**AC servo motor, 2.2 kW, 115 mm bolt circle**

**Who needs it**
- Machine builders and repair shops, who order from our web shop for fast indexing axes, often with a belt drive.
- Motors travel by parcel. They must survive a 0.8 m drop in the carton.
- Repairers must be able to change encoder and connectors with the rotor left in place.

**Performance**
- 2.2 kW at 5000 rpm; 5.99 N m at stall, 19.8 N m peak.
- Runs from a 230 V drive that gives 17 A crest steadily and 67 A at peak.
- Rotor inertia at most 0.00045 kg m²; cogging at most 0.25 N m.
- Absolute position over 4096 turns.
- 490 N radial pull at the middle of the shaft end at 5000 rpm, with 20,000 h of bearing life.

**What it must fit**
- IEC flange FF115: pilot 95 j6, four 10 mm holes on a 115 mm circle.
- Shaft end 19 j6 x 40 mm, no keyway, M6 in its end. Room for an optional 20 x 52 x 7 shaft seal.
- Customers' cables: size 16 bayonet, 4-way power and 19-way feedback, plugged in from the shaft side.
- At most 200 mm behind the mounting face, 110 mm wide and 95 mm above the axis.
- At most 6.5 kg.

**Environment**
- 40 °C, IP51 without the optional seal.
- The drive must get a signal when the winding overheats.

**Volume and cost**
- 6,000 a year for at least five years.
- Works cost up to 320 USD, for a web price near 900 USD.

**Maker**
- A motor maker with its own winding and assembly shop. Its winders lay wire through a needle no thinner than 2.5 mm.

# The design

## What the ratings ask

At 5000 rpm, 2200 W / 523.6 rad/s is 4.2 N m. Stall torque sets the heat, and peak torque sets the drive current and the saturation of the teeth. The belt's 490 N sets the front bearing. For the parcel drop I assume padding that limits the shock to 40 g: a rotor of about 1.6 kg then pushes 1.6 x 9.81 x 40 = 630 N along the shaft.

## Proportions first

Torque goes with rotor diameter squared times length, and inertia with the fourth power of diameter times length. That leaves a narrow window.

| Choice | Option | Result at the brief's limits |
|---|---|---|
| Rotor | 65 mm across, 52 long | inertia 0.00071 kg m²: too high |
| | 42 across, 125 long | 40 mm longer, about 229 behind the face: too long |
| | **51 across, 85 long** | about 0.00044 kg m², 188.5 behind the face; 76 long would fall short with hot magnets, as worked out below |
| Housing | steel | 1.4 kg heavier, 7.3 kg in all: too heavy |
| | die-cast aluminium | 1.5° of draft adds 3.6 mm to a 3.5 mm wall over 138 mm |
| | **extruded aluminium** | constant wall, 0.74 kg |
| Receptacles | one above the other | about 117 mm above the axis: too high |
| | **side by side, 35 apart** | 85.6 mm |
| Stator iron | separate teeth | more copper, but twelve stacks to join and align |
| | **one ring** | no joints; a needle lane stays free of copper in each slot |

The cost aim settles the last row. The ring loses some copper space and saves the joining work on every motor.

## Torque from 17 A

Twelve teeth carry one coil each, against eight poles. Each coil has 18 turns of 1.2 mm wire, and four in series make a phase of 72 turns. I estimate a flux linkage of 0.0705 Wb cold:

- Stall: 1.5 x 4 pole pairs x 0.0705 x 17 A = 7.2 N m cold, but about 6.15 with magnets at 150 °C, since they lose some 0.11% per degree.
- Peak: about 23.5 N m cold at 67 A, since the teeth saturate, and 23.5 x 0.857 = 20.1 with magnets at 150 °C.
- Back-EMF at 5000 rpm: 4 x 523.6 x 0.0705 = 148 V crest a phase, or 181 V rms between lines, under the 230 V supply.
- Heat at stall: 3 x (12 A)² x 0.33 ohm hot = 143 W, which leaves through housing and flange.

Hot magnets set the length of stack and rotor. At 76 mm they would give 6.15 x 76/85 = 5.5 N m at stall and 20.1 x 76/85 = 18 at peak, 8 and 9% short. At 85 mm both torques pass by under 3% on an estimated flux linkage, so they must be measured on a hot motor.

The slot opening is 3.2 mm: the 2.5 needle and 0.35 on each side.

Plain magnets in one straight row would cog at an estimated 1.7 N m. The pattern repeats every 360/24 = 15°, so the rotor has three rows, each turned 5° against the next. The estimate drops to 0.19 N m. An aramid band 0.25 thick holds the 24 magnets and leaves 0.55 mm of air. The magnets are a 180 °C grade, because I expect them near 150 °C at full power.

## Holding steel in aluminium when hot

The housing grows more than the stack: 90 x 11.4e-6 x 105 = 0.11 mm by 125 °C. A 0.1 mm shrink fit would be loose there. With 0.2 mm, 0.09 remains, and 0.06 at 155 °C. Even 1 MPa of pressure at a friction of 0.15 holds 162 N m, so no key is needed. That takes about 0.02 mm, so the tolerances of bore and stack, not set yet, may use up 0.04. Cold hoop stress is at most 0.2/90 x 70,000 = 156 MPa, and less as the stack gives; 6063-T6 yields at 170.

## Bearings for belt and parcel

The bearings' centres are 120 mm apart and the belt pulls 41 mm ahead of the front one. The front bearing carries 490 x 160.5/119.85 = 656 N and the rear one 166 N.

- A 6004 (about 9.9 kN) would last about 11,000 h. A 6204 (12.8 kN) gives (12,800/656)³ million turns, or 24,700 h.
- Preload alone would let the rotor slide at 60 N / (1.6 x 9.81) = 4 g. So a bevelled circlip wedges the front outer ring against its shoulder, and a second circlip locks the shaft.
- The rear 6202 slides in its seat under a 60 N wave spring. Locked, it would have to absorb about 0.1 mm of unequal growth.

Counting the notch, the shaft's weakest loaded section is the 19 mm circlip groove: 490 x 33.7 / 673 mm³ = 25 MPa in bending. With 15 MPa of shear at peak torque and a notch factor of 3 that makes about 107, against some 250 for C45 in fatigue.

## Encoder and wires at the back

A bought optical encoder sits on a 1:3 taper behind the rear bearing. A spring-steel tether stops its can from turning and gives way to run-out. The connector box stands on the rear bell, where the winding's leads and the encoder's wires come together.

Four leads or lead pairs leave the winding through grommets in the bell's web. Power and earth use 2.5 mm² wire. The earth has its own screw on a bare boss, and the flanges of the receptacles' metal shells sit on the box's bare face. Three thermal switches in series, one a phase, open at 155 °C and use two feedback pins.

## Pieces and how they are made

At 30,000 motors, a 40,000 USD casting die costs 1.33 USD a motor, far less than milling an end bell from solid.

| Piece | Material | Process | What it asks of the shape |
|---|---|---|---|
| Housing | 6063-T6 | extruded, bored, tapped | one section throughout |
| End bells, cover, box | A380 | die-cast, machined on seats | draft, cored ribs, 0.5 mm stock |
| Laminations, 243 | M270-35A | stamped, bonded | one ring |
| Tooth insulators, 24 | PPS-GF40 | moulded | one part for both ends |
| Slot liners, wedges | PET (a laminate that bears 155 °C isn't in the program yet), PPSU | formed strip, extruded | constant section |
| Shaft | C45 | turned, ground | steps falling from one collar |
| Rotor cores, 3 | sintered steel | pressed, bored | one end core, turned over for the other end |
| Tether | 301 spring steel | stamped | flat |
| Balance discs | brass | stamped | flat rings |
| Box gasket | FKM | die-cut | one loop |
| Coils | enamelled copper | needle-wound | a free lane in each slot |
| Connection board | FR4 | etched | a ring on the insulators' posts |

Bought: bearings, circlips, magnets, encoder, receptacles, thermal switches, O-rings and screws.

## Building and repairing it

1. Stack, insulate and wind the stator; solder its board; lower it into the housing at 170 °C; pot it.
2. Draw the leads through the rear bell and screw the bell on.
3. Build and balance the rotor, and fix it in the front bell. A guide rod in the shaft's taper keeps the magnets off the teeth as it goes in.
4. Fit earth, encoder, box, receptacles and cover.

For repair, four M4 screws open the cover. The encoder then comes off with its plug, one central screw and two tether screws. Loops in the power leads let their contacts come out through the box's front; three screws free the box itself.

## Check against the brief

| Target | Verdict |
|---|---|
| 5.99 and 19.8 N m; 2.2 kW at 5000 rpm, 230 V | to be tested; estimates 7.2 and 23.5 N m cold, 6.15 and 20.1 with magnets at 150 °C |
| Inertia 0.00045 kg m² | to be measured; about 0.00044, only just under the limit; if over, aluminium balance discs save 0.000013 |
| Cogging 0.25 N m | to be tested; estimate 0.19 |
| 4096 turns absolute | met by the encoder |
| 490 N, 20,000 h | fatigue life 24,700 h; grease life at 125 °C to be worked out from its maker's chart, then tested |
| FF115, shaft end, seal room, connectors | met: the seal's 20 mm journal starts at the mounting face, since a step 2.3 ahead of it would leave a pulley only 37.7 of the 40. The seal's bore ends 7.5 behind the face, so that the seal's lip runs on the journal |
| 200 behind, 110 wide, 95 above axis | met: 188.5, 98.3, 85.6 |
| 6.5 kg | met, 5.9 |
| 40 °C, IP51 | to be tested; first work out what heat the machine's plate must take, and ask for the encoder's temperature limit |
| Overheat signal | wired, at 155 °C; at 67 A the copper gains about 12 °C a second, so the switches' lag must be worked out |
| 0.8 m drop | to be tested; padding with at least 800/40 = 20 mm of travel must be designed first |
| Encoder and connectors changed with rotor in | met; the encoder's zero must be set again, and a new feedback connector needs the thermal leads crimped anew |
| 320 USD | not costed yet, a task before release, encoder first; ring laminations, extruded housing, die castings and the shared end core serve it |

Weak spots:

- Stall torque has about 20% in hand cold, under 3% with magnets at 150 °C and none once they pass about 170 °C; peak torque has none past about 160 °C. If the hot motor falls short, it needs a stronger magnet grade; inertia forbids more length, and the needle's lane leaves no room for a 19th turn of this wire.
- The bearings may reach 125 °C, so they have fluororubber seals and polyurea grease. If its life is too short, they must run cooler.
- With the shaft pointing up, the empty seal bore collects water above the front bearing. IP51 stays open there: it takes a slinger on the shaft, or the buyer's consent to the seal, which isn't in yet.
- The 0.55 mm air gap makes the guide rod essential.

design.py (build123d, millimetres) builds the pieces and their assembly, and ends with product, the parts list, where each made piece names the folder of its shop programs. Its other words: bodies: what moves as one, the first standing still; joins: how the copies of a body hold; joints: a tree, each at 0 in the pose drawn; flexible: thin and springy; cables: drawn only; order: each copy with the way it comes from, and how far; show: about six seconds of the product at work; stands: false if it is held, hung or bolted down; mounted: what a wall, door or bench holds; in_place: wound, tied or threaded where it sits; carries: the load of its use; yearly: how many are made in a year; spec: the ratings, loads, sizes and flows of such a product; drives: what moves each axis; tools: tool points with their payload; tolerances: datums, sizes and fits that matter, by piece. Part 1 of 2:

FILE: design.py
"""Low-inertia AC servo motor, 2.2 kW, 5000 rpm, with multi-turn encoder and bayonet receptacles.

Round pieces are built with z along the shaft (toward its end), x across and y up.
"""

import functools
import math

from build123d import *


# Shared by the die castings
STOCK = 0.5  # left on faces that are machined
DRAFT_OUT, DRAFT_IN, CAST_FILLET = 1.5, 2.5, 0.6
LEAD_IN = 0.5
TAP_DRILL = {2.5: 2.05, 3: 2.5, 4: 3.3, 6: 5}
M3_CLEAR, M4_CLEAR = 3.4, 4.5
RING_CORD, GLAND_DEPTH, GLAND_WIDTH = 1.5, 1.2, 2  # O-rings, squeezed by a fifth
SPIGOT_PLAY = 0.04

# Front end bell: IEC 60072-1 flange FF115
FLANGE, FLANGE_T, FLANGE_CORNER = 98.3, 10.2, 6
AXIS_HEIGHT = FLANGE / 2
BOLT_CIRCLE, BOLT_HOLE, BOLT_CORE = 115, 10, 9.2
PILOT_D, PILOT_H, PILOT_BORE = 95, 2.8, 84
RELIEF_R, RELIEF_W = 45.5, 11  # the pilot is set back beside each screw
HUB_D, HUB_END, HUB_END_D = 60, -29.6, 56
RIB_TOP, RIB_ANGLE, RIB_STEP_D, RIB_STEP_TOP = -1, 34, 66, 1
EJECTOR_D, EJECTOR_DEPTH, EJECTOR_R = 5, 0.2, 37.5  # one mark on each rib
POCKET_FLOOR, BELL_WALL = -14, 3
SEAL_BORE, SEAL_FLOOR = 52, -7.5  # takes the optional 20 x 52 x 7 shaft seal
TIE_CIRCLE, TIE_ANGLES = 104.4, (30, 60, 120, 150, 210, 240, 300, 330)
NOTCH_R, NOTCH_DEPTH = 4.2, 5.4
CORING_R, CORING_W, CORING_L, CORING_FLOOR = 46.6, 2.6, 11, -4  # pockets under the housing's wall
FRONT_SPIGOT_END, FRONT_GLAND = POCKET_FLOOR - BELL_WALL, -13.2

# Bearings: bore, outside, width, inner ring's outside
FRONT_BEARING, REAR_BEARING = (20, 47, 14, 28.6), (15, 35, 11, 21.4)  # 6204 and 6202
BALL_SHARE, SEAL_SUNK = 0.25, 0.2  # a ball's radius, as a share of the ring's section
FRONT_SEAT_GRIP = 0.025  # N7
# A bevelled circlip wedges the front outer ring against its shoulder. Seated from half to full depth it takes up 0.24
BORE_CLIP_T, BORE_CLIP_D, BORE_CLIP_BEVEL, BORE_CLIP_BEVEL_D = 1.75, 49.6, 15, 46
BORE_CLIP_GROOVE, BORE_CLIP_RELIEF, BORE_CLIP_EDGE = 50.5, 0.4, 3.9  # the groove reaches behind the bearing's face
SHAFT_CLIP_T, SHAFT_CLIP_GROOVE, SHAFT_CLIP_SLOT = 1.2, 19, 1.3  # DIN 471
FRONT_BEARING_FACE = SEAL_FLOOR - LEAD_IN - BORE_CLIP_EDGE - BORE_CLIP_T
FRONT_BEARING_BACK = FRONT_BEARING_FACE - FRONT_BEARING[2]
FRONT_SHOULDER_D = 41
WAVE_OD, WAVE_ID, WAVE_T, WAVE_H = 34.6, 29, 0.4, 1.7  # 3.2 high when free
SHIM_OD, SHIM_ID, SHIM_T = 35, 25, 0.5  # DIN 988

# Housing
HOUSING_L, HOUSING_W, TUBE_D = 138, 98, 97
TOP_FLAT, SHOULDER, SHOULDER_DROP = 27.6, 31.3, 2
SIDE_FLAT, VEE_AT, VEE_DEPTH, RIB_FOOT = 11.2, 18, 4, 22
EXTRUDED_BORE, FRONT_BORE, STATOR_BORE = 88, 89, 90
TIE_THREAD, TIE_DRILLED = 9, 11
HOUSING_END = -FLANGE_T - HOUSING_L
REAR_TIE_ANGLES = (30, 150, 240, 300)

# Rear end bell, from the face that seats on the housing; pairs are sizes at its front and its back
BELL_L, BELL_FLANGE_T, WEB_T = 35.8, 2.5, 3
CONE_D, LOBE_W, LOBE_TOP, LOBE_BOTTOM, LOBE_CORNER = (96.4, 94), (98, 94.4), (23, 22), (-31, -28), 3
BELL_BLEND = 2  # where lobes and pad meet the cone
CREASE_AT, CREASE_DEPTH, CREASE_W, CREASE_L = 16, 1.2, 6, 28
PAD_W, PAD_TOP = (70, 68), HOUSING_W / 2
CAVITY_D, COVER_BORE, COVER_BORE_L = 88, 89, 5
REAR_SPIGOT_L, REAR_SPIGOT_ID, REAR_GLAND = 5.5, 82.6, 2.6
REAR_HUB_D, REAR_HUB_L, REAR_SHOULDER_D, REAR_SEAT_PLAY = 43, 13.5, 24, 0.02
WELL_W, WELL_FRONT, WELL_BACK, WELL_BACK_W, WELL_WAIST = 61, -7.5, -31.5, 52, -21  # wire well through the pad
LEAD_CIRCLE, PHASE_ANGLES, THERMAL_ANGLE = 68, (90, 120, 150), 60
GROMMET_HOLE, GROMMET_BORE, GROMMET_D, GROMMET_T, GROMMET_SEAT = 6, 4, 9, 1.5, 11  # panel and each lip are equally thick
LOBE_CORES, LOBE_CORE_D, LOBE_CORE_L = [(side * 43.3, -25) for side in (1, -1)], 6, 22
BOSS_D, BOSS_TOP = 9, -6.8
TETHER_CIRCLE, TETHER_ANGLE = 62, 20
EARTH_R, EARTH_ANGLE, EARTH_HEADING = 34, 255, 150
COVER_SCREWS = [(side * x, y) for side in (1, -1) for x, y in ((29.7, 38.4), (42.4, -23.2))]
COVER_THREAD, COVER_DRILLED, COVER_CORED, COVER_CORED_L = 9, 10.2, 2.9, 8  # M4
LONG_THREAD, FOOT_THREAD, RUN_OUT = 6.6, 5.5, 0.8  # M3 for the box; the drill goes further by the run-out
BELL_END = HOUSING_END - BELL_L

# Rear cover
COVER_T, COVER_INSET, COVER_TOP, COVER_EDGE = 2.2, 1, 42.4, 2.5
DOME_D, DOME_H = 76, 4.5
COVER_SPIGOT_L, COVER_SPIGOT_ID, COVER_GLAND = 4.7, 83, 2.2
PRY_W, PRY_DEPTH, PRY_H = 7, 3, 1.5  # a notch for a screwdriver under the upper corner of each lobe

# Connector box, from the middle of its lower front edge: x along the shaft, z up
BOX_FRONT, BOX_W, BOX_H, BOX_L = -146.5, 68, 34, 36
BOX_TOP_L, BOX_BACK_W, BOX_BACK_H, BOX_EDGE = 11.5, 41, 23, 3.2
BOX_WALL, BOX_FRONT_WALL, CUTOUT_DEPTH = 1.9, 5.6, 8.5
BOX_THREAD, BOX_DRILLED = 3.9, 4.6  # blind, M2.5
FOOT_L, FOOT_T, FOOT_BLEND = 37.3, 2.5, 1.2
BOX_SCREWS = [(-4.8, 0), (-32.5, 29.3), (-32.5, -29.3)]
SPOT_D, SPOT_DEPTH = 7, 0.6
TUBE_OD, TUBE_DRAFT = 8.8, 1.7  # closes the long screw off from the wiring
GASKET_T, GASKET_GAP, GASKET_PLAY = 1, 0.8, 0.2  # squeezed by a fifth
LAND_FRONT, LAND_W, LAND_REAR = -1.9, 12, -28  # a land beside each screw seats the box on the pad
LAND_BACK = -3.7  # the front land ends here, so that the front wall seals on the gasket behind it
BOX_BASE = PAD_TOP + GASKET_GAP

# Bayonet receptacles: MIL-DTL-26482 shell size 16. Shell and flange are metal and seat on the box's bare face, which earths them and the cables' screens
SOCKET_APART, SOCKET_HEIGHT = 35, 68.2
SOCKET_FLANGE, SOCKET_FLANGE_T, SOCKET_SCREWS, SOCKET_CUTOUT = 31, 2.4, 24.6, 21.5
SHELL_D, SHELL_BORE, SHELL_L, SHELL_EDGE, COLLAR_D, COLLAR_L = 25.4, 22.2, 12.9, 0.3, 29.5, 2.4
INSERT_FACE, INSERT_BACK, INSERT_D, SHELL_GRIP = 6, -12, 21, 0.03
STUD_ANGLES, KEYWAY_ANGLES = (30, 150, 270), (90, 195, 230, 305, 355)
KEYWAY_D, KEYWAY_W, MASTER_KEYWAY_W = 24.1, 1.6, 3
SOCKET_GASKET_D, SOCKET_GASKET_T, SOCKET_GASKET_GAP, SOCKET_RECESS_D = 27.5, 0.5, 0.4, 29  # in a recess under the flange
SOCKET_SEAT = BOX_FRONT + SOCKET_GASKET_GAP
PIN_TIP, POWER_PIN_D, POWER_PIN_PITCH, SIGNAL_PIN_D = 13.4, 2.4, 7.5, 1.6
BARREL_WALL, BARREL_GRIP = 0.4, 0.03
OUTER_WAYS, INNER_WAYS = 7.2, 3.7  # radii of the 19-way insert's two rings
FITTED_INNER, FITTED_OUTER = (270, 330), (180, 150, 90, 60, 30, 300, 330, 0)  # the last two are the thermal switches'

# Stator: 12 teeth, 18 turns a tooth, four coils in series a phase, star
TEETH, SHEETS, SHEET_T, STACK_FRONT = 12, 243, 0.35, -38.3
STACK_L = SHEETS * SHEET_T
STACK_BACK = STACK_FRONT - STACK_L
SHRINK_FIT = 0.2  # the housing is heated to 170 C; 0.09 is left with both at 125 C, and 0.06 at 155 C
TOOTH_BORE, TOOTH_W = 52.6, 7.5
NEEDLE_D, NEEDLE_PLAY = 2.5, 0.35  # the winder's needle, for which a lane stays free through the whole depth of each slot
SLOT_OPENING = NEEDLE_D + 2 * NEEDLE_PLAY
SLOT_IN, SLOT_OUT, SLOT_BACK, SLOT_CORNER = 27.5, 40.5, 5.4, 0.8  # along the tooth, from the axis; the back's width beside it
PEG_AT, PEG_D = 42, 2
LINER_T, LINER_PROUD, LINER_LIP = 0.35, 2.5, 1.9
WEDGE_T, WEDGE_PLAY = 1, 0.1
LINER_L = STACK_L + 2 * LINER_PROUD
CROWN_H, CROWN_EDGE, CROWN_WALL, CHEEK_T, CHEEK_W, CHEEK_H = 4.3, 1.5, 1.6, 1, 10.6, 7.5
POST_AT, POST_T, POST_W, POST_H, SOLE_T = 41.8, 1.4, 15, 15, 1.2
WIRE_D, WIRE_PITCH, LAYER_TURNS, WIRE_BEND = 1.2, 1.3, (8, 7, 3), 2.4
WIRE_R = WIRE_D / 2 + 0.04  # over the enamel
FIRST_SIDE, FIRST_HEAD, FIRST_TURN = TOOTH_W / 2 + LINER_T + WIRE_R, CROWN_H + WIRE_R, SLOT_OUT - LINER_T - WIRE_R
HEAD_TOP = FIRST_HEAD + (len(LAYER_TURNS) - 1) * WIRE_PITCH + WIRE_R
START_SIDE, TAIL_PROUD = -3.5, 1.2
BOARD_OD, BOARD_ID, BOARD_T, TAIL_HOLE, PHASE_HOLE, SWITCH_HOLE = 88, 55, 1.6, 1.5, 2.4, 3
BOARD_FACE = STACK_BACK - POST_H
SWITCH_D, SWITCH_T, SWITCH_R, SWITCH_ANGLES = 10, 4.6, 35, (-30, 0, 30)  # over its insulating cap; one each on a coil of U, V and W
LINK_R, RETURN_R, THERMAL_LEAD_D = 32.5, 28.7, 1.1  # the leads between the switches, and back from the first
POT_BORE, POT_HEAD, POT_FRONT, POT_REAR = 52.8, 8, 15.5, 18.5

# Rotor: 8 poles in 3 rows, each turned against the next by a third of the cogging period
POLES, ROWS, ROW_L = 8, 3, 28.3
SKEW = 360 / math.lcm(TEETH, POLES) / ROWS
CORE_FLATS, CORE_BORE, CORE_RIB_W, CORE_RIB_R = 43, 25, 1.6, 24.2
CORE_PLAY = 0.03  # a core slides on, the key's round nose turns it into line, and retaining compound fills fit and keyway
ROTOR_D, MAGNET_W, BAND_T = 51, 15.8, 0.25
DISC_D, DISC_T, DISC_BORE = 50, 2, 25.15
KEY_W, KEY_H, KEY_L, KEY_SUNK, KEY_HUB = 8, 7, 70, 4, 3.3  # DIN 6885 A
CORE_BACK = STACK_FRONT - ROWS * ROW_L
KEY_MIDDLE = (STACK_FRONT + CORE_BACK) / 2

# Shaft: IEC 60072-1 end 19 j6 x 40, with a DIN 332 D M6 centre hole
SHAFT_D, SHAFT_L, SHAFT_STEP, END_THREAD, END_DRILLED = 19, 40, 0, 17.5, 21
CENTRE_D = 8
DIMPLE_R, DIMPLE_D = 6.8, 1.6  # marks the encoder's zero
JOURNAL_FIT = 0.008  # k5
NECK_D, COLLAR_OD, COLLAR_W, REAR_NECK_D, TAIL_D, SHAFT_END = 26, 30, 3, 19.5, 14.5, -153
REAR_BEARING_BACK = HOUSING_END + SHIM_T + WAVE_H
TAPER_D, TAPER_L, TAPER_RATIO, TAPER_THREAD, TAPER_DRILLED = 9.25, 9, 3, 21, 24

# Encoder and its tether
CAN_D, CAN_L, CAN_PAD, CAN_PAD_D, DISH_D, DISH_DEPTH = 50, 26.5, 0.8, 6, 24, 3
TETHER_T, TETHER_HUB, TETHER_ID, TETHER_KNEE, TETHER_CORNER = 0.4, 28, 14, 7, 0.6
LEAF_W, LEAF_GAP, BELL_LEAF, CAN_LEAF, CAN_EYE_AT = 1.6, 1.6, 27, 18, -8  # each pair of leaves lies so far off the axis
TETHER_FACE = HOUSING_END + BOSS_TOP
CAN_FACE = TETHER_FACE - TETHER_T - CAN_PAD
PLUG_ACROSS, PLUG_ALONG, PLUG_SEAT, PLUG_H, PLUG_PITCH = 11, -12, 25, 10, 2
CAP_ACROSS, CAP_HEIGHT, CAP_PLACES = 34, 8, (-164, -173)

# Labels, left blank
FILM_T, LABEL_L, LABEL_W, LABEL_AT = 0.1, 37, 20, -111.5
BATCH_L, BATCH_W, BATCH_T, BATCH_AT = 28, 9.5, 0.15, -5  # over-laminated, on the wall of the flange's lowest pocket
PLATE_L, PLATE_W, PLATE_AT = 60, 44, -98  # on the underside


def polar(r, angle):
    return r * math.cos(math.radians(angle)), r * math.sin(math.radians(angle))


def slope(angle):
    return math.tan(math.radians(angle))


TIE_SCREWS = [polar(TIE_CIRCLE / 2, a) for a in TIE_ANGLES]
REAR_TIE_SCREWS = [polar(TIE_CIRCLE / 2, a) for a in REAR_TIE_ANGLES]
BOLT_HOLES = [polar(BOLT_CIRCLE / 2, 45 + 90 * k) for k in range(4)]
TETHER_SCREWS = [polar(TETHER_CIRCLE / 2, TETHER_ANGLE + a) for a in (0, 180)]
EARTH_SCREW = polar(EARTH_R, EARTH_ANGLE)
LEAD_WAYS = [polar(LEAD_CIRCLE / 2, a) for a in (THERMAL_ANGLE, *PHASE_ANGLES)]
PAD_SCREWS = [(y, x + BOX_FRONT - HOUSING_END) for x, y in BOX_SCREWS]
LANDS = [((LAND_BACK, LAND_FRONT), (-LAND_W / 2, LAND_W / 2)), *[((-FOOT_L, LAND_REAR), sorted((y, math.copysign(BOX_W / 2, y)))) for _, y in BOX_SCREWS[1:]]]  # from and to, in x and in y
SOCKETS = [(side * SOCKET_APART / 2, SOCKET_HEIGHT - BOX_BASE) for side in (-1, 1)]
FLANGE_SCREWS = [(i * SOCKET_SCREWS / 2, j * SOCKET_SCREWS / 2) for i in (-1, 1) for j in (-1, 1)]
POWER_PINS = [(i * POWER_PIN_PITCH / 2, j * POWER_PIN_PITCH / 2) for i, j in ((1, 1), (1, -1), (-1, -1), (-1, 1))]  # U, V, W, earth
SIGNAL_PINS = [polar(INNER_WAYS, a) for a in FITTED_INNER] + [polar(OUTER_WAYS, a) for a in FITTED_OUTER]
SIGNAL_WAYS = [(0, 0)] + [polar(OUTER_WAYS, 30 * k) for k in range(12)] + [polar(INNER_WAYS, 30 + 60 * k) for k in range(6)]


def section(points):
    """A face through (radius, z) points, to revolve about z; a third value rounds that corner."""
    return Plane.XZ * rounded(points)


def disc(diameter):
    return Face(Wire.make_circle(diameter / 2))


def rounded(corners):
    """A flat face through (x, y) or (x, y, radius) corners."""
    with BuildSketch() as outline:
        Polygon(*[c[:2] for c in corners], align=None)
        for c in corners:
            if len(c) > 2:
                fillet(outline.vertices().sort_by_distance((*c[:2], 0))[0], c[2])
    return outline.face()


def drafted(face, start, end, angle, edge=0):
    """The flat face, put at z = start, drawn to z = end and shrinking by the draft angle; the far edge may be rounded."""
    face = face if face.normal_at().Z > 0 else -face
    solid = Solid.extrude_taper(face, (0, 0, abs(end - start)), angle)
    if edge:
        solid = solid.fillet(edge, solid.faces().sort_by(Axis.Z)[-1].edges())
    return Pos(0, 0, start) * (solid if end > start else solid.mirror(Plane.XY))


def sector(inner, outer, angle, corner):
    """A piece of a ring about +x."""
    with BuildSketch() as outline:
        Circle(outer)
        Circle(inner, mode=Mode.SUBTRACT)
        Polygon((0, 0), polar(2 * outer, -angle / 2), polar(2 * outer, angle / 2), align=None, mode=Mode.INTERSECT)
        fillet(outline.vertices(), corner)
    return outline.face()


def tapped(size, thread, drilled):
    """What drill and tap take out, from z = 0 downward."""
    r = TAP_DRILL[size] / 2
    return Solid.revolve(section([(0, 0), (size / 2, 0), (size / 2, -thread), (r, -thread), (r, -drilled), (0, -drilled - r * slope(20))]), 360, Axis.Z)


def gland(diameter, middle, way):
    """An O-ring groove in a spigot, as profile points that run along z in that way."""
    r, floor, half = (diameter - SPIGOT_PLAY) / 2, diameter / 2 - GLAND_DEPTH, way * GLAND_WIDTH / 2
    return [(r, middle - half), (floor, middle - half), (floor, middle + half), (r, middle + half)]


# ---------------------------------------------------------------- end bells, housing, cover and box

CORNER_R = 70  # clears the corners of the square flange
FRONT_SEAT_R = (FRONT_BEARING[1] - FRONT_SEAT_GRIP) / 2
PILOT_PROFILE = [(PILOT_D / 2 - LEAD_IN, PILOT_H), (PILOT_D / 2, PILOT_H - LEAD_IN), (PILOT_D / 2, 0), (CORNER_R, 0)]
FRONT_BORE_PROFILE = [
    (SEAL_BORE / 2 + LEAD_IN, PILOT_H), (SEAL_BORE / 2, PILOT_H - LEAD_IN), (SEAL_BORE / 2, SEAL_FLOOR),
    (FRONT_SEAT_R + LEAD_IN, SEAL_FLOOR), (FRONT_SEAT_R, SEAL_FLOOR - LEAD_IN), (FRONT_SEAT_R, FRONT_BEARING_BACK),
    (FRONT_SHOULDER_D / 2, FRONT_BEARING_BACK), (FRONT_SHOULDER_D / 2, HUB_END),
]


def clip_bevel(diameter):
    """A point of the bore circlip's bevel, from the bearing's face."""
    return diameter / 2, BORE_CLIP_T - (diameter - BORE_CLIP_BEVEL_D) / 2 * slope(BORE_CLIP_BEVEL)


CLIP_GROOVE_PROFILE = [(r, z + FRONT_BEARING_FACE) for r, z in (
    clip_bevel(BORE_CLIP_BEVEL_D), clip_bevel(BORE_CLIP_GROOVE), (BORE_CLIP_GROOVE / 2, -BORE_CLIP_RELIEF), (BORE_CLIP_BEVEL_D / 2, -BORE_CLIP_RELIEF))]


def spigot_profile(diameter, tip, seat):
    """A spigot from its chamfered tip to the face that it stands on."""
    r, way = (diameter - SPIGOT_PLAY) / 2, math.copysign(1, seat - tip)
    return [(r - LEAD_IN, tip), (r, tip + way * 2 * LEAD_IN), (r, seat), (CORNER_R, seat)]


def cast_spigot(diameter, root, tip):
    """A spigot as cast: with stock, draft and a fillet at its root."""
    r, way = diameter / 2 + STOCK, math.copysign(1, tip - root)
    profile = [(0, root - way), (r + CAST_FILLET, root - way), (r + CAST_FILLET, root), (r, root, CAST_FILLET), (r - abs(tip - root) * slope(DRAFT_OUT), tip), (0, tip)]
    return Solid.revolve(section(profile), 360, Axis.Z)


def spigot_cut(diameter, tip, seat, groove):
    """What the lathe takes off round a spigot with its O-ring groove."""
    profile = spigot_profile(diameter, tip, seat)
    return section([*profile[:2], *gland(diameter, groove, math.copysign(1, seat - tip)), *profile[2:], (CORNER_R, tip)])


def flange_pockets(top):
    """The room between hub and pilot ring, less the four ribs on the diagonals."""
    lean = (top - POCKET_FLOOR) * slope(DRAFT_IN)
    with BuildPart() as room:
        revolve(Rot(0, 0, 45) * section([(HUB_D / 2, top), (HUB_D / 2 + lean, POCKET_FLOOR), (PILOT_BORE / 2 - lean, POCKET_FLOOR), (PILOT_BORE / 2, top)]), Axis.Z)
        with PolarLocations(0, 4, start_angle=45):
            add(drafted(sector(HUB_D / 2 - 4, PILOT_BORE / 2 + 4, RIB_ANGLE + 2, 1), POCKET_FLOOR - 1, RIB_TOP, DRAFT_IN), mode=Mode.SUBTRACT)
        fillet([e for e in room.edges() if e.bounding_box().min.Z < POCKET_FLOOR + 0.1], 1.2)
        with PolarLocations(0, 4, start_angle=45):
            add(drafted(sector(HUB_D / 2 - 3, RIB_STEP_D / 2, RIB_ANGLE - 3, 1), RIB_TOP, RIB_STEP_TOP, 2 * DRAFT_IN), mode=Mode.SUBTRACT)
    return room.part


@functools.cache
def front_bell_casting():
    top, face, back = PILOT_H + STOCK, STOCK, -FLANGE_T - STOCK
    x, y = TIE_SCREWS[0]
    apex = x - NOTCH_R * (1 + math.sqrt(2))
    notch = rounded([(apex, y + NOTCH_R, NOTCH_R), (apex + 20, y + NOTCH_R - 20), (apex + 20, y + NOTCH_R)])
    hollow = drafted(sector(HUB_END_D / 2 + 1.5, PILOT_BORE / 2 - 1, RIB_ANGLE - 7, 2), FRONT_SPIGOT_END, RIB_TOP - BELL_WALL, DRAFT_IN, 1)
    with BuildSketch() as coring:
        SlotOverall(CORING_L, CORING_W, rotation=90)
    seal, seat, shoulder = SEAL_BORE / 2 - STOCK, FRONT_BEARING[1] / 2 - STOCK, FRONT_SHOULDER_D / 2 - STOCK
    with BuildPart() as bell:
        with BuildSketch(Plane.XY.offset(back)):
            RectangleRounded(FLANGE, FLANGE, FLANGE_CORNER)
        extrude(amount=face - back, taper=DRAFT_OUT)
        with BuildSketch(Plane.XY.offset(face)):  # pilot ring
            Circle(PILOT_D / 2 + STOCK)
        extrude(amount=top - face, taper=DRAFT_OUT)
        add(cast_spigot(FRONT_BORE, back, FRONT_SPIGOT_END))
        add(drafted(disc(HUB_END_D + 0.8), FRONT_SPIGOT_END, HUB_END, DRAFT_IN))  # bearing hub
        fillet(bell.edges().filter_by(GeomType.CIRCLE).filter_by_position(Axis.Z, FRONT_SPIGOT_END - 0.1, FRONT_SPIGOT_END + 0.1).sort_by(SortBy.RADIUS)[0], 0.8)
        add(flange_pockets(top), mode=Mode.SUBTRACT)
        with PolarLocations(0, 4, start_angle=45):  # the ribs are cored from behind
            add(hollow, mode=Mode.SUBTRACT)
        with PolarLocations(EJECTOR_R, 4, start_angle=45):
            add(drafted(disc(EJECTOR_D), RIB_TOP, RIB_TOP - EJECTOR_DEPTH, 4 * DRAFT_IN), mode=Mode.SUBTRACT)
        with PolarLocations(CORING_R, 12, start_angle=15):
            add(drafted(coring.face(), back - CAST_FILLET, CORING_FLOOR, DRAFT_IN, CAST_FILLET), mode=Mode.SUBTRACT)
        with PolarLocations(0, 4):  # notches for the screw heads
            add([drafted(n, face, -NOTCH_DEPTH, DRAFT_IN, CAST_FILLET) for n in (notch, notch.mirror(Plane.XZ))], mode=Mode.SUBTRACT)
        relief = drafted(rounded([(RELIEF_R, -RELIEF_W / 2, 1), (RELIEF_R + 5, -RELIEF_W / 2 - 2), (RELIEF_R + 5, RELIEF_W / 2 + 2), (RELIEF_R, RELIEF_W / 2, 1)]), top, face, 2 * DRAFT_IN)
        with Locations(*[Rot(0, 0, a) for a in TIE_ANGLES]):
            add(relief, mode=Mode.SUBTRACT)
        cored = [(0, top), (seal, top), (seal - 0.3, SEAL_FLOOR + STOCK, CAST_FILLET), (seat + 0.2, SEAL_FLOOR + STOCK), (seat - 0.3, FRONT_BEARING_BACK + STOCK, CAST_FILLET),
                 (shoulder + 0.1, FRONT_BEARING_BACK + STOCK), (shoulder - 0.1, HUB_END), (0, HUB_END)]
        revolve(section(cored), Axis.Z, mode=Mode.SUBTRACT)
        with Locations(*BOLT_HOLES):
            add(drafted(disc(BOLT_CORE), face, back, DRAFT_IN), mode=Mode.SUBTRACT)
    return bell.part


def make_front_end_bell():
    above = PILOT_H + 2 * STOCK
    with BuildPart() as bell:
        add(front_bell_casting())
        revolve(section([(0, above), (0, PILOT_H), *PILOT_PROFILE, (CORNER_R, above)]), Axis.Z, mode=Mode.SUBTRACT)
        revolve(section([(0, PILOT_H), *FRONT_BORE_PROFILE, (0, HUB_END)]), Axis.Z, mode=Mode.SUBTRACT)
        revolve(section(CLIP_GROOVE_PROFILE), Axis.Z, mode=Mode.SUBTRACT)
        revolve(spigot_cut(FRONT_BORE, FRONT_SPIGOT_END, -FLANGE_T, FRONT_GLAND), Axis.Z, mode=Mode.SUBTRACT)
        with Locations(*BOLT_HOLES):
            Hole(BOLT_HOLE / 2)
        with Locations(*TIE_SCREWS):
            Hole(M3_CLEAR / 2)
    return bell.part


@functools.cache
def housing_outline(vees=True):
    half = HOUSING_W / 2
    with BuildSketch() as outline:
        Circle(TUBE_D / 2)
        Rectangle(HOUSING_W, 2 * SHOULDER)
        upper = [(SHOULDER, half - SHOULDER_DROP), (TOP_FLAT, half), (-TOP_FLAT, half), (-SHOULDER, half - SHOULDER_DROP)]
        Polygon(*upper, *[(-x, -y) for x, y in upper], align=None)
        fillet([v for v in outline.vertices() if abs(math.hypot(v.X, v.Y) - TUBE_D / 2) < 0.01], 2.5)
        fillet([v for v in outline.vertices() if math.hypot(v.X, v.Y) > half + 6], 0.8)
        if vees:
            for i in (1, -1):
                for j in (1, -1):
                    add(rounded([(i * half, j * SIDE_FLAT), (i * (half - VEE_DEPTH), j * VEE_AT, 1.5), (i * half, j * RIB_FOOT)]), mode=Mode.SUBTRACT)
            fillet([v for v in outline.vertices() if abs(v.X) > half - 0.01 and abs(v.Y) < RIB_FOOT + 0.01], 0.5)
    return outline.face()


STATOR_SHOULDER = STACK_FRONT + FLANGE_T
HOUSING_PROFILE = [
    (STATOR_BORE / 2 + LEAD_IN, -HOUSING_L), (STATOR_BORE / 2, -HOUSING_L + 2 * LEAD_IN), (STATOR_BORE / 2, STATOR_SHOULDER), (FRONT_BORE / 2, STATOR_SHOULDER),
    (FRONT_BORE / 2, -2 * LEAD_IN), (FRONT_BORE / 2 + LEAD_IN, 0),
]


def make_housing():
    with BuildPart() as housing:
        extrude(housing_outline(), amount=HOUSING_L, dir=(0, 0, -1))
        revolve(section([(0, -HOUSING_L), *HOUSING_PROFILE, (0, 0)]), Axis.Z, mode=Mode.SUBTRACT)
        with Locations(*TIE_SCREWS):
            add(tapped(3, TIE_THREAD, TIE_DRILLED), mode=Mode.SUBTRACT)
        with Locations(*[Pos(x, y, -HOUSING_L) * Rot(180, 0, 0) for x, y in REAR_TIE_SCREWS]):
            add(tapped(3, TIE_THREAD, TIE_DRILLED), mode=Mode.SUBTRACT)
    return housing.part


REAR_SEAT_R = (REAR_BEARING[1] + REAR_SEAT_PLAY) / 2
REAR_BORE_PROFILE = [(REAR_SEAT_R + LEAD_IN, REAR_HUB_L), (REAR_SEAT_R, REAR_HUB_L - LEAD_IN), (REAR_SEAT_R, 0), (REAR_SHOULDER_D / 2, 0), (REAR_SHOULDER_D / 2, -WEB_T)]
MOUTH_PROFILE = [(COVER_BORE / 2 + LEAD_IN, -BELL_L), (COVER_BORE / 2, -BELL_L + LEAD_IN), (COVER_BORE / 2, -BELL_L + COVER_BORE_L), (CAVITY_D / 2 - 0.6, -BELL_L + COVER_BORE_L + 1.1)]


def bell_cavity():
    """The cone that the encoder lies in."""
    return drafted(disc(CAVITY_D), -BELL_L - STOCK, -WEB_T, DRAFT_OUT, 1.5)


def well_outline(margin=0):
    """The wire well as seen from above: x across, y along the shaft. It narrows between the screws at the back."""
    half, narrow = WELL_W / 2 - margin, WELL_BACK_W / 2 - margin
    right = [(narrow, WELL_BACK + margin, 2), (narrow, WELL_WAIST - half + narrow, 2), (half, WELL_WAIST, 2), (half, WELL_FRONT - margin, 2)]
    return rounded(right + [(-x, y, r) for x, y, r in right[::-1]])


def wire_well():
    return Rot(90, 0, 0) * drafted(well_outline(), -PAD_TOP - 3 * STOCK, -LOBE_TOP[0], DRAFT_IN)


@functools.cache
def rear_bell_casting():
    ends = (-BELL_FLANGE_T, -BELL_L - STOCK)
    with BuildPart() as bell:
        add(drafted(housing_outline(vees=False), STOCK, -BELL_FLANGE_T, 1))
        for z, d in zip(ends, CONE_D):
            with BuildSketch(Plane.XY.offset(z)):
                Circle(d / 2)
        loft(ruled=True)
        for z, w, high, low in zip(ends, LOBE_W, LOBE_TOP, LOBE_BOTTOM):  # side lobes
            with BuildSketch(Plane.XY.offset(z)), Locations((0, (high + low) / 2)):
                RectangleRounded(w - 0.2, high - low, LOBE_CORNER)
        loft(ruled=True)
        pad = [(STOCK, PAD_W[0], PAD_TOP + 2.5 * STOCK), (ends[1], PAD_W[1], PAD_TOP + STOCK)]
        for z, w, high in pad:  # pad for the connector box
            with BuildSketch(Plane.XY.offset(z)):
                Rectangle(w, high, align=(Align.CENTER, Align.MIN))
        loft(ruled=True)
        cone = [f for f in bell.faces() if f.geom_type != GeomType.PLANE and f.area > BELL_L * LOBE_CORNER * 3]
        fillet([e for f in cone for e in f.edges() if e.bounding_box().size.Z > BELL_L / 2 and abs(e.center().X) > 1], BELL_BLEND)
        for side in (1, -1):  # creases that run out along the lobes
            for y in (CREASE_AT, -CREASE_AT):
                x = LOBE_W[0] / 2
                run_out = (side * (x - (LOBE_W[0] - LOBE_W[1]) / 2 * CREASE_L / (ends[0] - ends[1])), y, ends[0] - CREASE_L)
                vee = Wire.make_polygon([(side * x, y - CREASE_W / 2, ends[0]), (side * (x - CREASE_DEPTH), y, ends[0]), (side * x, y + CREASE_W / 2, ends[0])])
                add(Solid.make_loft([vee, Vertex(*run_out)], ruled=True), mode=Mode.SUBTRACT)
        add(cast_spigot(STATOR_BORE, STOCK, REAR_SPIGOT_L))
        add(drafted(disc(REAR_SPIGOT_ID), REAR_SPIGOT_L, 0, 2 * DRAFT_IN, 1), mode=Mode.SUBTRACT)
        add(drafted(disc(REAR_HUB_D + 0.8), 0, REAR_HUB_L + STOCK, DRAFT_OUT))  # bearing hub
        fillet(bell.edges().filter_by(GeomType.CIRCLE).filter_by_position(Axis.Z, -0.1, 0.1).sort_by(SortBy.RADIUS)[0], 1)
        add(bell_cavity(), mode=Mode.SUBTRACT)
        with Locations(*TETHER_SCREWS, EARTH_SCREW):
            add(drafted(disc(BOSS_D), -WEB_T, BOSS_TOP - STOCK, 2 * DRAFT_IN))
        with Locations((0, CAVITY_D / 2 - 2)):  # boss for the box's long screw
            add(drafted(rounded([(-4, -3, 2), (4, -3, 2), (4, 3), (-4, 3)]), -WEB_T, WELL_FRONT + 0.7, 2 * DRAFT_IN))
        add(wire_well() - bell_cavity(), mode=Mode.SUBTRACT)
        with Locations(*LOBE_CORES):
            add(drafted(disc(LOBE_CORE_D), STOCK, -LOBE_CORE_L, DRAFT_IN, 1), mode=Mode.SUBTRACT)
        with Locations(*COVER_SCREWS):
            add(drafted(disc(COVER_CORED), ends[1], COVER_CORED_L - BELL_L, DRAFT_OUT), mode=Mode.SUBTRACT)
        seat, shoulder = REAR_SEAT_R - STOCK, REAR_SHOULDER_D / 2 - STOCK
        cored = [(0, REAR_HUB_L + STOCK), (seat + 0.2, REAR_HUB_L + STOCK), (seat - 0.3, STOCK, CAST_FILLET), (shoulder + 0.1, STOCK), (shoulder - 0.1, -WEB_T), (0, -WEB_T)]
        revolve(section(cored), Axis.Z, mode=Mode.SUBTRACT)
        with Locations(*LEAD_WAYS):  # seats for the grommets
            add(drafted(disc(GROMMET_SEAT), 0, GROMMET_T - WEB_T, 4 * DRAFT_IN, CAST_FILLET), mode=Mode.SUBTRACT)
            add(drafted(disc(GROMMET_HOLE + 0.25), GROMMET_T - WEB_T, -WEB_T, 2 * DRAFT_IN), mode=Mode.SUBTRACT)
    return bell.part


def make_rear_end_bell():
    with BuildPart() as bell:
        add(rear_bell_casting())
        split(bisect_by=Plane.XY.offset(-BELL_L), keep=Keep.TOP)
        split(bisect_by=Plane.XY.offset(REAR_HUB_L), keep=Keep.BOTTOM)
        split(bisect_by=Plane.XZ.offset(-PAD_TOP), keep=Keep.TOP)
        revolve(spigot_cut(STATOR_BORE, REAR_SPIGOT_L, 0, REAR_GLAND), Axis.Z, mode=Mode.SUBTRACT)
        revolve(section([(0, REAR_HUB_L), *REAR_BORE_PROFILE, (0, -WEB_T)]), Axis.Z, mode=Mode.SUBTRACT)
        revolve(section([(0, -BELL_L), *MOUTH_PROFILE, (0, MOUTH_PROFILE[-1][1])]), Axis.Z, mode=Mode.SUBTRACT)
        with BuildSketch(), Locations(*REAR_TIE_SCREWS):
            Circle(M3_CLEAR / 2)
        extrude(amount=-BELL_FLANGE_T, mode=Mode.SUBTRACT)
        with BuildSketch(Plane.XY.offset(BOSS_TOP)), Locations(*TETHER_SCREWS, EARTH_SCREW):  # the bosses are faced to bare metal
            Circle(BOSS_D / 2)
        extrude(amount=-2 * STOCK, mode=Mode.SUBTRACT)
        with BuildSketch():
            with Locations(*TETHER_SCREWS):
                Circle(3 / 2)
            with Locations(EARTH_SCREW):
                Circle(4 / 2)
        extrude(amount=BOSS_TOP, mode=Mode.SUBTRACT)
        with Locations(*[Pos(x, y, -BELL_L) * Rot(180, 0, 0) for x, y in COVER_SCREWS]):
            add(tapped(4, COVER_THREAD, COVER_DRILLED), mode=Mode.SUBTRACT)
        for screws, thread in ((PAD_SCREWS[:1], LONG_THREAD), (PAD_SCREWS[1:], FOOT_THREAD)):
            with Locations(*[Pos(x, PAD_TOP, z) * Rot(-90, 0, 0) for x, z in screws]):
                add(tapped(3, thread, thread + RUN_OUT), mode=Mode.SUBTRACT)
    return bell.part


COVER_CORNER = (LOBE_W[1] / 2 - COVER_INSET, LOBE_TOP[1] - COVER_INSET)
PRY_PAD = (PRY_DEPTH + 2 * COVER_T, PRY_W + COVER_T)


def pry_notches():
    x, y = COVER_CORNER[0] - PRY_DEPTH, COVER_CORNER[1] - PRY_W
    notch = drafted(rounded([(x, y, 1), (x + 2 * PRY_W, y), (x + 2 * PRY_W, y + 2 * PRY_W), (x, y + 2 * PRY_W)]), STOCK, -PRY_H, 2 * DRAFT_IN)
    return [notch, notch.mirror(Plane.YZ)]


@functools.cache
def cover_casting():
    with BuildSketch() as outline:
        Circle(CONE_D[1] / 2 - COVER_INSET)
        with Locations((0, (LOBE_TOP[1] + LOBE_BOTTOM[1]) / 2)):
            Rectangle(LOBE_W[1] - 2 * COVER_INSET, LOBE_TOP[1] - LOBE_BOTTOM[1] - 2 * COVER_INSET)
        Rectangle(PAD_W[1] - COVER_INSET, COVER_TOP, align=(Align.CENTER, Align.MIN))
        fillet([v for v in outline.vertices() if math.hypot(v.X, v.Y) > CONE_D[1] / 2], COVER_EDGE)
    with BuildPart() as cover:
        extrude(Pos(0, 0, STOCK) * outline.face(), amount=COVER_T + STOCK, dir=(0, 0, -1))
        add(drafted(disc(DOME_D), -COVER_T, -DOME_H, 45))
        with BuildSketch(Plane.XY.offset(-COVER_T)), Locations(*[(side * (COVER_CORNER[0] - PRY_PAD[0] / 2), COVER_CORNER[1] - PRY_PAD[1] / 2) for side in (1, -1)]):
            RectangleRounded(*PRY_PAD, COVER_EDGE)  # keeps the wall behind each notch
        extrude(amount=-PRY_H, taper=4 * DRAFT_IN)
        add(pry_notches(), mode=Mode.SUBTRACT)
        add(cast_spigot(COVER_BORE, STOCK, COVER_SPIGOT_L))
        floor, rim = COVER_T - DOME_H, COVER_SPIGOT_ID / 2
        revolve(section([(0, COVER_SPIGOT_L), (rim, COVER_SPIGOT_L), (rim - 0.4, 0.8), (rim - 1.2, 0), (DOME_D / 2 - 1, 0), (DOME_D / 2 - 1 + floor, floor), (0, floor)]), Axis.Z, mode=Mode.SUBTRACT)
        with Locations(*COVER_SCREWS):
            Hole(M4_CLEAR / 2)
    return cover.part


def make_rear_cover():
    with BuildPart() as cover:
        add(cover_casting())
        revolve(spigot_cut(COVER_BORE, COVER_SPIGOT_L, 0, COVER_GLAND), Axis.Z, mode=Mode.SUBTRACT)
    return cover.part


BOX_SOLE = -GASKET_GAP - STOCK  # as cast


def box_body(front, wall, edge):
    """The box's outside (wall 0) or the room in it: a drafted plan under a roof that slopes to the back."""
    half, back, lean = BOX_W / 2 - wall, -BOX_L + wall, math.atan2(BOX_H - BOX_BACK_H, BOX_L - BOX_TOP_L)
    right = [(front, half), (-BOX_TOP_L + wall / 4, half), (back, BOX_BACK_W / 2 - wall / 2)]
    with BuildPart() as body:
        add(drafted(rounded(right + [(x, -y) for x, y in right[::-1]]), BOX_SOLE, BOX_H - wall, DRAFT_IN if wall else 1))
        split(bisect_by=Plane((-BOX_TOP_L, 0, BOX_H), z_dir=(-math.sin(lean), 0, math.cos(lean))).offset(-wall), keep=Keep.BOTTOM)
        ends = body.faces().sort_by(Axis.Z)[0].edges() + ([] if wall else body.faces().sort_by(Axis.X)[-1].edges())
        fillet([e for e in body.edges() if e not in ends], edge)
    return body.part


def socket_cores():
    return [Plane.YZ * Pos(*s) * drafted(disc(SOCKET_CUTOUT - STOCK), 3 * STOCK, -CUTOUT_DEPTH, DRAFT_IN) for s in SOCKETS]


@functools.cache
def box_casting():
    with BuildPart() as box:
        add(box_body(2 * STOCK, 0, BOX_EDGE))
        with BuildSketch(Plane.XY.offset(BOX_SOLE)):  # foot, blended into the walls and then cut to size
            Rectangle(4 * FOOT_L, 2 * BOX_W)
        extrude(amount=FOOT_T - BOX_SOLE)
        fillet(box.faces().filter_by_position(Axis.Z, FOOT_T - 0.1, FOOT_T + 0.1)[0].inner_wires()[0].edges(), FOOT_BLEND)
        add(drafted(rounded([(2 * STOCK, -BOX_W / 2), (2 * STOCK, BOX_W / 2), (-FOOT_L, BOX_W / 2, 1.5), (-FOOT_L, -BOX_W / 2, 1.5)]), BOX_SOLE, BOX_H + 1, 1), mode=Mode.INTERSECT)
        add(box_body(-BOX_FRONT_WALL, BOX_WALL, 1), mode=Mode.SUBTRACT)
        with Locations(BOX_SCREWS[0]):  # tube round the long screw
            add(drafted(disc(TUBE_OD), BOX_SOLE, BOX_H - BOX_WALL / 2, -1))
            add(drafted(disc(SPOT_D), BOX_H, BOX_H - SPOT_DEPTH, 10), mode=Mode.SUBTRACT)
            add(drafted(disc(M3_CLEAR), BOX_H - SPOT_DEPTH, BOX_SOLE, -TUBE_DRAFT), mode=Mode.SUBTRACT)
        with Locations(*BOX_SCREWS[1:]):
            Hole(M3_CLEAR / 2)
        add(socket_cores(), mode=Mode.SUBTRACT)
    return box.part


def lands(margin):
    return [rounded([(x0 - margin, y0 - margin), (x1 + margin, y0 - margin), (x1 + margin, y1 + margin), (x0 - margin, y1 + margin)]) for (x0, x1), (y0, y1) in LANDS]


def make_connector_box():
    with BuildPart() as box:
        add(box_casting())
        split(bisect_by=Plane.XY.offset(-GASKET_GAP), keep=Keep.TOP)
        with BuildSketch():  # the gasket's face, round the lands
            Rectangle(4 * FOOT_L, 2 * BOX_W)
            add(lands(0), mode=Mode.SUBTRACT)
        extrude(amount=-GASKET_GAP, mode=Mode.SUBTRACT)
        split(bisect_by=Plane.YZ, keep=Keep.BOTTOM)
        with Locations(Plane.YZ), Locations(*SOCKETS):
            Hole(SOCKET_CUTOUT / 2, CUTOUT_DEPTH)
            with Locations(*FLANGE_SCREWS):
                add(tapped(2.5, BOX_THREAD, BOX_DRILLED), mode=Mode.SUBTRACT)
    return box.part


def make_box_gasket():
    with BuildPart() as gasket:  # runs inside all three screws
        with BuildSketch() as flat:
            add(rounded([(LAND_FRONT, -BOX_W / 2), (LAND_FRONT, BOX_W / 2), (-FOOT_L, BOX_W / 2), (-FOOT_L, -BOX_W / 2)]))
            add(lands(GASKET_PLAY), mode=Mode.SUBTRACT)
            with Locations(*BOX_SCREWS):
                Circle(M3_CLEAR / 2, mode=Mode.SUBTRACT)
            fillet(flat.vertices(), 0.5)
            add(Pos(HOUSING_END - BOX_FRONT, 0) * Rot(0, 0, -90) * well_outline(0.5), mode=Mode.SUBTRACT)
        extrude(amount=GASKET_T)
    return gasket.part


def film(length, width):
    with BuildPart() as label:
        with BuildSketch():
            RectangleRounded(length, width, 3)
        extrude(amount=FILM_T)
    return label.part


def make_warning_label():
    return film(LABEL_L, LABEL_W)


BATCH_R = PILOT_BORE / 2 - (PILOT_H + STOCK - BATCH_AT) * slope(DRAFT_IN)


def make_batch_label():
    with BuildPart() as label:  # curved to the wall that it sticks on
        with BuildSketch(Plane.XZ), Locations((BATCH_R - BATCH_T / 2, 0)):
            Rectangle(BATCH_T, BATCH_W)
        revolve(axis=Axis.Z, revolution_arc=math.degrees(BATCH_L / BATCH_R))
    return label.part


def make_nameplate():
    return film(PLATE_L, PLATE_W)


# ---------------------------------------------------------------- stator


TOOTH_PITCH = 360 / TEETH


def beside_middle(u, gap):
    """How far off the tooth's centre line a point at u lies that keeps that gap to the middle of the slot."""
    return u * slope(TOOTH_PITCH / 2) - gap / math.cos(math.radians(TOOTH_PITCH / 2))


def opposite(corners):
    """The same corners on the slot's other side, in reverse order."""
    return [(*polar(math.hypot(*c[:2]), TOOTH_PITCH - math.degrees(math.atan2(c[1], c[0]))), *c[2:]) for c in corners[::-1]]


def slot_wall(inset):
    """Under the tooth's tip, along its flank and half way across the slot's back; inset from the iron."""
    flank, radius = TOOTH_W / 2 + inset, SLOT_CORNER - inset
    return [(SLOT_IN + inset, flank, radius), (SLOT_OUT - inset, flank, radius), (SLOT_OUT - inset, TOOTH_W / 2 + SLOT_BACK - inset * slope(TOOTH_PITCH / 4), radius)]


@functools.cache
def slot_outline():
    """The slot between the tooth along +x and the next one, open to the bore."""
    inside = TOOTH_BORE / 2 - 2
    side = [(inside, beside_middle(inside, SLOT_OPENING / 2)), (SLOT_IN, beside_middle(SLOT_IN, SLOT_OPENING / 2), 0.2), *slot_wall(0)]
    return rounded(side + opposite(side))


def make_lamination():
    with BuildPart() as sheet:  # one ring, wound by a needle through its slot openings
        with BuildSketch():
            Circle((STATOR_BORE + SHRINK_FIT) / 2)
            Circle(TOOTH_BORE / 2, mode=Mode.SUBTRACT)
            with PolarLocations(0, TEETH):
                add(slot_outline(), mode=Mode.SUBTRACT)
            with PolarLocations(PEG_AT, TEETH):
                Circle(PEG_D / 2, mode=Mode.SUBTRACT)
        extrude(amount=SHEET_T)
    return sheet.part


def make_slot_liner():
    outer, inner = [[(SLOT_IN + inset, TOOTH_W / 2 + LINER_LIP), *slot_wall(inset)] for inset in (0, LINER_T)]
    with BuildPart() as liner:  # one folded sheet covers the slot's whole wall, from tip to tip
        with BuildSketch():
            add(rounded(outer + opposite(outer) + (inner + opposite(inner))[::-1]))
        extrude(amount=LINER_L / 2, both=True)
    return liner.part


WEDGE_FOOT, WEDGE_TIP = SLOT_IN + LINER_T + WEDGE_PLAY, SLOT_OUT - LINER_T - WEDGE_PLAY - 0.3


def make_slot_wedge():
    flank, top, middle = TOOTH_W / 2 + LINER_T + WEDGE_PLAY, WEDGE_FOOT + WEDGE_T, WEDGE_T / 2
    side = [(WEDGE_FOOT, beside_middle(WEDGE_FOOT, middle)), (WEDGE_FOOT, flank, 0.5), (top, flank, 0.3), (top, beside_middle(top, middle), 0.3),
            (WEDGE_TIP, beside_middle(WEDGE_TIP, middle), 0.3)]
    with BuildPart() as wedge:  # a tee: its head shuts the slot over both lips of the liner, its stem parts the two phases
        with BuildSketch():
            add(rounded(side + opposite(side)))
        extrude(amount=LINER_L / 2, both=True)
    return wedge.part


def make_tooth_insulator():
    with BuildPart() as cap:
        with BuildSketch(Plane.YZ.offset(SLOT_IN - CHEEK_T / 2)):  # crown that the wire turns over, above the liners' ends
            add(rounded([(-TOOTH_W / 2, 0), (TOOTH_W / 2, 0), (TOOTH_W / 2 - 0.08, CROWN_H, CROWN_EDGE), (-TOOTH_W / 2 + 0.08, CROWN_H, CROWN_EDGE)]))
        extrude(amount=POST_AT + POST_T / 2 - SLOT_IN + CHEEK_T / 2)
        with BuildSketch(), Locations((SLOT_IN - CHEEK_T / 2 - 0.05, 0)):  # inner cheek
            Rectangle(CHEEK_T + 0.1, CHEEK_W)
        extrude(amount=CHEEK_H, taper=0.6)
        with BuildSketch(), Locations((POST_AT + POST_T / 2, 0)):  # outer cheek, a post for the board
            Rectangle(POST_T, POST_W)
        extrude(amount=POST_H, taper=0.8)
        with BuildSketch(), Locations((SLOT_OUT + 0.1, 0)):  # sole on the yoke
            Rectangle(PEG_AT + PEG_D / 2 + 0.3 - SLOT_OUT, POST_W + 1, align=(Align.MIN, Align.CENTER))
        extrude(amount=SOLE_T, taper=1)
        with BuildSketch(), Locations(((SLOT_IN + SLOT_OUT) / 2, 0)):  # the crown is cored out
            RectangleRounded(SLOT_OUT - SLOT_IN - 1, TOOTH_W - 2 * CROWN_WALL, 0.8)
        extrude(amount=CROWN_H - CROWN_WALL, taper=1.5, mode=Mode.SUBTRACT)
        with Locations((PEG_AT, 0)):
            add(drafted(disc(PEG_D - 0.1), 0, -PEG_D, 1.5))
    return cap.part


def innermost(layer):
    """Where a layer ends toward the bore. All begin at the slot's back, and each is shorter than the last, clear of the needle's lane."""
    return FIRST_TURN - (LAYER_TURNS[layer] - (0.5 if layer < 2 else 0)) * WIRE_PITCH


def coil_path():
    """The wire's corners with their bend radii: layers run inward and outward in turn, half a pitch in each head."""
    tail = -STACK_L - POST_H - BOARD_T - TAIL_PROUD
    corners = [((FIRST_TURN + WIRE_PITCH, START_SIDE, tail), 0), ((FIRST_TURN + WIRE_PITCH, START_SIDE, -STACK_L - FIRST_HEAD), WIRE_BEND)]
    for layer, turns in enumerate(LAYER_TURNS):
        lift, step = layer * WIRE_PITCH, WIRE_PITCH / 2 * (1 if layer % 2 else -1)
        side, front, rear = FIRST_SIDE + lift, FIRST_HEAD + lift, -STACK_L - FIRST_HEAD - lift
        first = innermost(layer) if layer % 2 else innermost(layer) - (2 * turns - 1) * step
        for n in range(turns):
            u, leaves = first + 2 * n * step, rear - WIRE_PITCH * (n == turns - 1)  # the last turn climbs to the next layer
            corners += [(c, WIRE_BEND + lift) for c in ((u, side, rear), (u, side, front), (u + step, -side, front), (u + step, -side, leaves))]
    return corners[:-1] + [((u + step, -side, tail), 0)]


QUARTER_HANDLE = 4 / 3 * slope(90 / 4)  # makes a Bezier curve a quarter circle
COIL_TAILS = [coil_path()[end][0][:2] for end in (0, -1)]

def make_coil():
    points, radii = zip(*coil_path())
    with BuildPart() as coil:
        with BuildLine() as wire:
            last = Vector(points[0])
            for k, radius in enumerate(radii[1:-1], 1):  # each quarter turn winds on along the tooth by half its head's advance
                before, corner, after = [Vector(0, *p[1:]) for p in points[k - 1 : k + 2]]
                into, out = (corner - before).normalized() * radius, (after - corner).normalized() * radius
                start, end = corner - into + (last.X, 0, 0), corner + out + ((points[k][0] + points[k + 1][0]) / 2, 0, 0)
                Line(last, start)
                Bezier(start, start + into * QUARTER_HANDLE, end - out * QUARTER_HANDLE, end)
                last = end
            Line(last, points[-1])
        with BuildSketch(Plane(points[0], z_dir=(0, 0, 1))):
            Circle(WIRE_R)  # over the enamel
        sweep(path=wire.wire())
    return coil.part


def make_connection_board():
    with BuildPart() as board:
        with BuildSketch():
            Circle(BOARD_OD / 2)
            Circle(BOARD_ID / 2, mode=Mode.SUBTRACT)
            with PolarLocations(0, TEETH), Locations(*COIL_TAILS):
                Circle(TAIL_HOLE / 2, mode=Mode.SUBTRACT)
            with Locations(*[polar(LEAD_CIRCLE / 2, a) for a in PHASE_ANGLES]):
                Circle(PHASE_HOLE / 2, mode=Mode.SUBTRACT)
            with Locations(polar(LEAD_CIRCLE / 2, THERMAL_ANGLE)):
                Circle(SWITCH_HOLE / 2, mode=Mode.SUBTRACT)
        extrude(amount=BOARD_T)
    return board.part


def make_thermal_switch():
    with BuildPart() as switch:
        Cylinder(SWITCH_D / 2, SWITCH_T, align=(Align.CENTER, Align.CENTER, Align.MIN))
        chamfer(switch.edges().filter_by(GeomType.CIRCLE), 0.4)
    return switch.part


WINDING_STEPS = [(SLOT_IN - CHEEK_T / 2, WIRE_PITCH + WIRE_R), (innermost(2) - WIRE_R, 2 * WIRE_PITCH + WIRE_R)]  # where two and three layers begin, and their height over the first one's middle


def winding_room():
    """What a coil and its two insulators take up, about the middle of the stack."""
    with BuildPart() as room:
        for start, lift in WINDING_STEPS:
            with BuildSketch(Plane.YZ.offset(start)):
                RectangleRounded(2 * (FIRST_SIDE + lift), STACK_L + 2 * (FIRST_HEAD + lift), WIRE_BEND + lift - WIRE_PITCH)
            extrude(amount=POST_AT + POST_T / 2 - start)
        with Locations((SLOT_IN - CHEEK_T / 2 - 0.2, 0)):
            Box(CHEEK_T + 0.4, CHEEK_W, STACK_L + 2 * CHEEK_H)
        with Locations((POST_AT + POST_T / 2, 0)):
            Box(POST_T, POST_W, STACK_L + 2 * POST_H)
        with Locations((SLOT_OUT, 0)):
            Box(PEG_AT + PEG_D / 2 + 0.6 - SLOT_OUT, POST_W + 1, STACK_L + 2 * SOLE_T, align=(Align.MIN, Align.CENTER, Align.CENTER))
    return room.part


def slot_resin():
    """The resin in a slot, in section: on both sides of the wedge's stem, and in the opening."""
    start, end, stem = WEDGE_FOOT + WEDGE_T + 0.2, WEDGE_TIP, WEDGE_T / 2 + WEDGE_PLAY
    (_, low), (step, high) = WINDING_STEPS
    lane = [(u, FIRST_SIDE + lift) for u, lift in ((start, low), (step, low), (step, high), (end, high))] + [(u, beside_middle(u, stem)) for u in (end, start)]
    mouth = [(u, beside_middle(u, SLOT_OPENING / 2)) for u in (TOOTH_BORE / 2 - 2, SLOT_IN + LINER_T)]
    return [rounded(lane), rounded(opposite(lane)), rounded(mouth + opposite(mouth))]


def make_potting():
    half = STACK_L / 2
    with BuildPart() as resin:  # one fill, cast under vacuum round a mandrel in the bore; what runs between the wires isn't drawn
        for bore, start, height in ((FRONT_BORE, half, POT_FRONT), (STATOR_BORE, -half, -POT_REAR)):
            with BuildSketch(Plane.XY.offset(start)):
                Circle(bore / 2)
            extrude(amount=height)
        with BuildSketch():  # the ends of liners and wedges
            Circle(SLOT_OUT + 1.5)
        extrude(amount=LINER_L / 2 + 0.1, both=True, mode=Mode.SUBTRACT)
        with PolarLocations(0, TEETH):
            add(winding_room(), mode=Mode.SUBTRACT)
        with BuildSketch(), PolarLocations(0, TEETH):
            add(slot_resin())
        extrude(amount=LINER_L / 2 + 0.1, both=True)
        Hole(POT_BORE / 2)  # the mandrel
        with BuildSketch(Plane.XY.offset(half + POT_HEAD)):  # room for the bearing hub
            Circle(HUB_D / 2)
        extrude(amount=POT_FRONT, mode=Mode.SUBTRACT)
        with BuildSketch(Plane.XY.offset(-half - POST_H)):  # the board
            Circle(BOARD_OD / 2)
            Circle(BOARD_ID / 2, mode=Mode.SUBTRACT)
        extrude(amount=-BOARD_T, mode=Mode.SUBTRACT)
        with BuildSketch(Plane.XY.offset(-LINER_L / 2)), PolarLocations(0, TEETH), Locations(*COIL_TAILS):
            Circle(TAIL_HOLE / 2)
        extrude(amount=LINER_PROUD - POST_H - BOARD_T - TAIL_PROUD, mode=Mode.SUBTRACT)
        with BuildSketch(Plane.XY.offset(-half - HEAD_TOP)), Locations(*[polar(SWITCH_R, a) for a in SWITCH_ANGLES]):
            Circle(SWITCH_D / 2)
        extrude(amount=-SWITCH_T, mode=Mode.SUBTRACT)
        with BuildSketch(Plane.XY.offset(-half - HEAD_TOP - SWITCH_T / 2)):  # the bed of the switches' leads
            with Locations(Rot(0, 0, (SWITCH_ANGLES[0] + THERMAL_ANGLE) / 2)):
                add(sector(RETURN_R - THERMAL_LEAD_D, LINK_R + THERMAL_LEAD_D, THERMAL_ANGLE - SWITCH_ANGLES[0], 1))
        extrude(amount=0.7 * THERMAL_LEAD_D, both=True, mode=Mode.SUBTRACT)
        with BuildSketch(Plane.XY.offset(-half - HEAD_TOP - 1)), Locations(polar(LINK_R, THERMAL_ANGLE - 2)):
            Circle(SWITCH_HOLE + 1)
        extrude(amount=HEAD_TOP + 1 - POST_H, mode=Mode.SUBTRACT)
        with BuildSketch(Plane.XY.offset(-half - POST_H)), Locations(*LEAD_WAYS):
            Circle(SWITCH_HOLE / 2)
        extrude(amount=-POT_REAR, mode=Mode.SUBTRACT)
    return resin.part


# ---------------------------------------------------------------- rotor

FRONT_JOURNAL, REAR_JOURNAL, CORE_SEAT = FRONT_BEARING[0] + JOURNAL_FIT, REAR_BEARING[0] + JOURNAL_FIT, CORE_BORE - CORE_PLAY
COLLAR_BACK, SEAT_END, REAR_BEARING_FACE = STACK_FRONT + DISC_T, CORE_BACK - DISC_T - 2, REAR_BEARING_BACK + REAR_BEARING[2]
FRONT_STEPS = [(SHAFT_D, SHAFT_L, SHAFT_STEP), (FRONT_JOURNAL, SHAFT_STEP, FRONT_BEARING_BACK), (NECK_D, FRONT_BEARING_BACK, COLLAR_BACK + COLLAR_W), (COLLAR_OD, COLLAR_BACK + COLLAR_W, COLLAR_BACK)]
REAR_STEPS = [(TAIL_D, SHAFT_END, REAR_BEARING_BACK - 1), (REAR_JOURNAL, REAR_BEARING_BACK - 1, REAR_BEARING_FACE), (REAR_NECK_D, REAR_BEARING_FACE, SEAT_END), (CORE_SEAT, SEAT_END, COLLAR_BACK)]


def stepped(steps):
    """Profile points of (diameter, from, to) steps that rise from a shaft's end, each with its lead-in chamfer."""
    points = []
    for d, start, end in steps:
        edge = min(LEAD_IN, d / 2 - points[-1][0]) if points else 0.8
        lead = [(d / 2 - edge, start)] if not points or d / 2 - edge > points[-1][0] + 0.01 else []
        points += [*lead, (d / 2, start + math.copysign(edge, end - start)), (d / 2, end)]
    return points
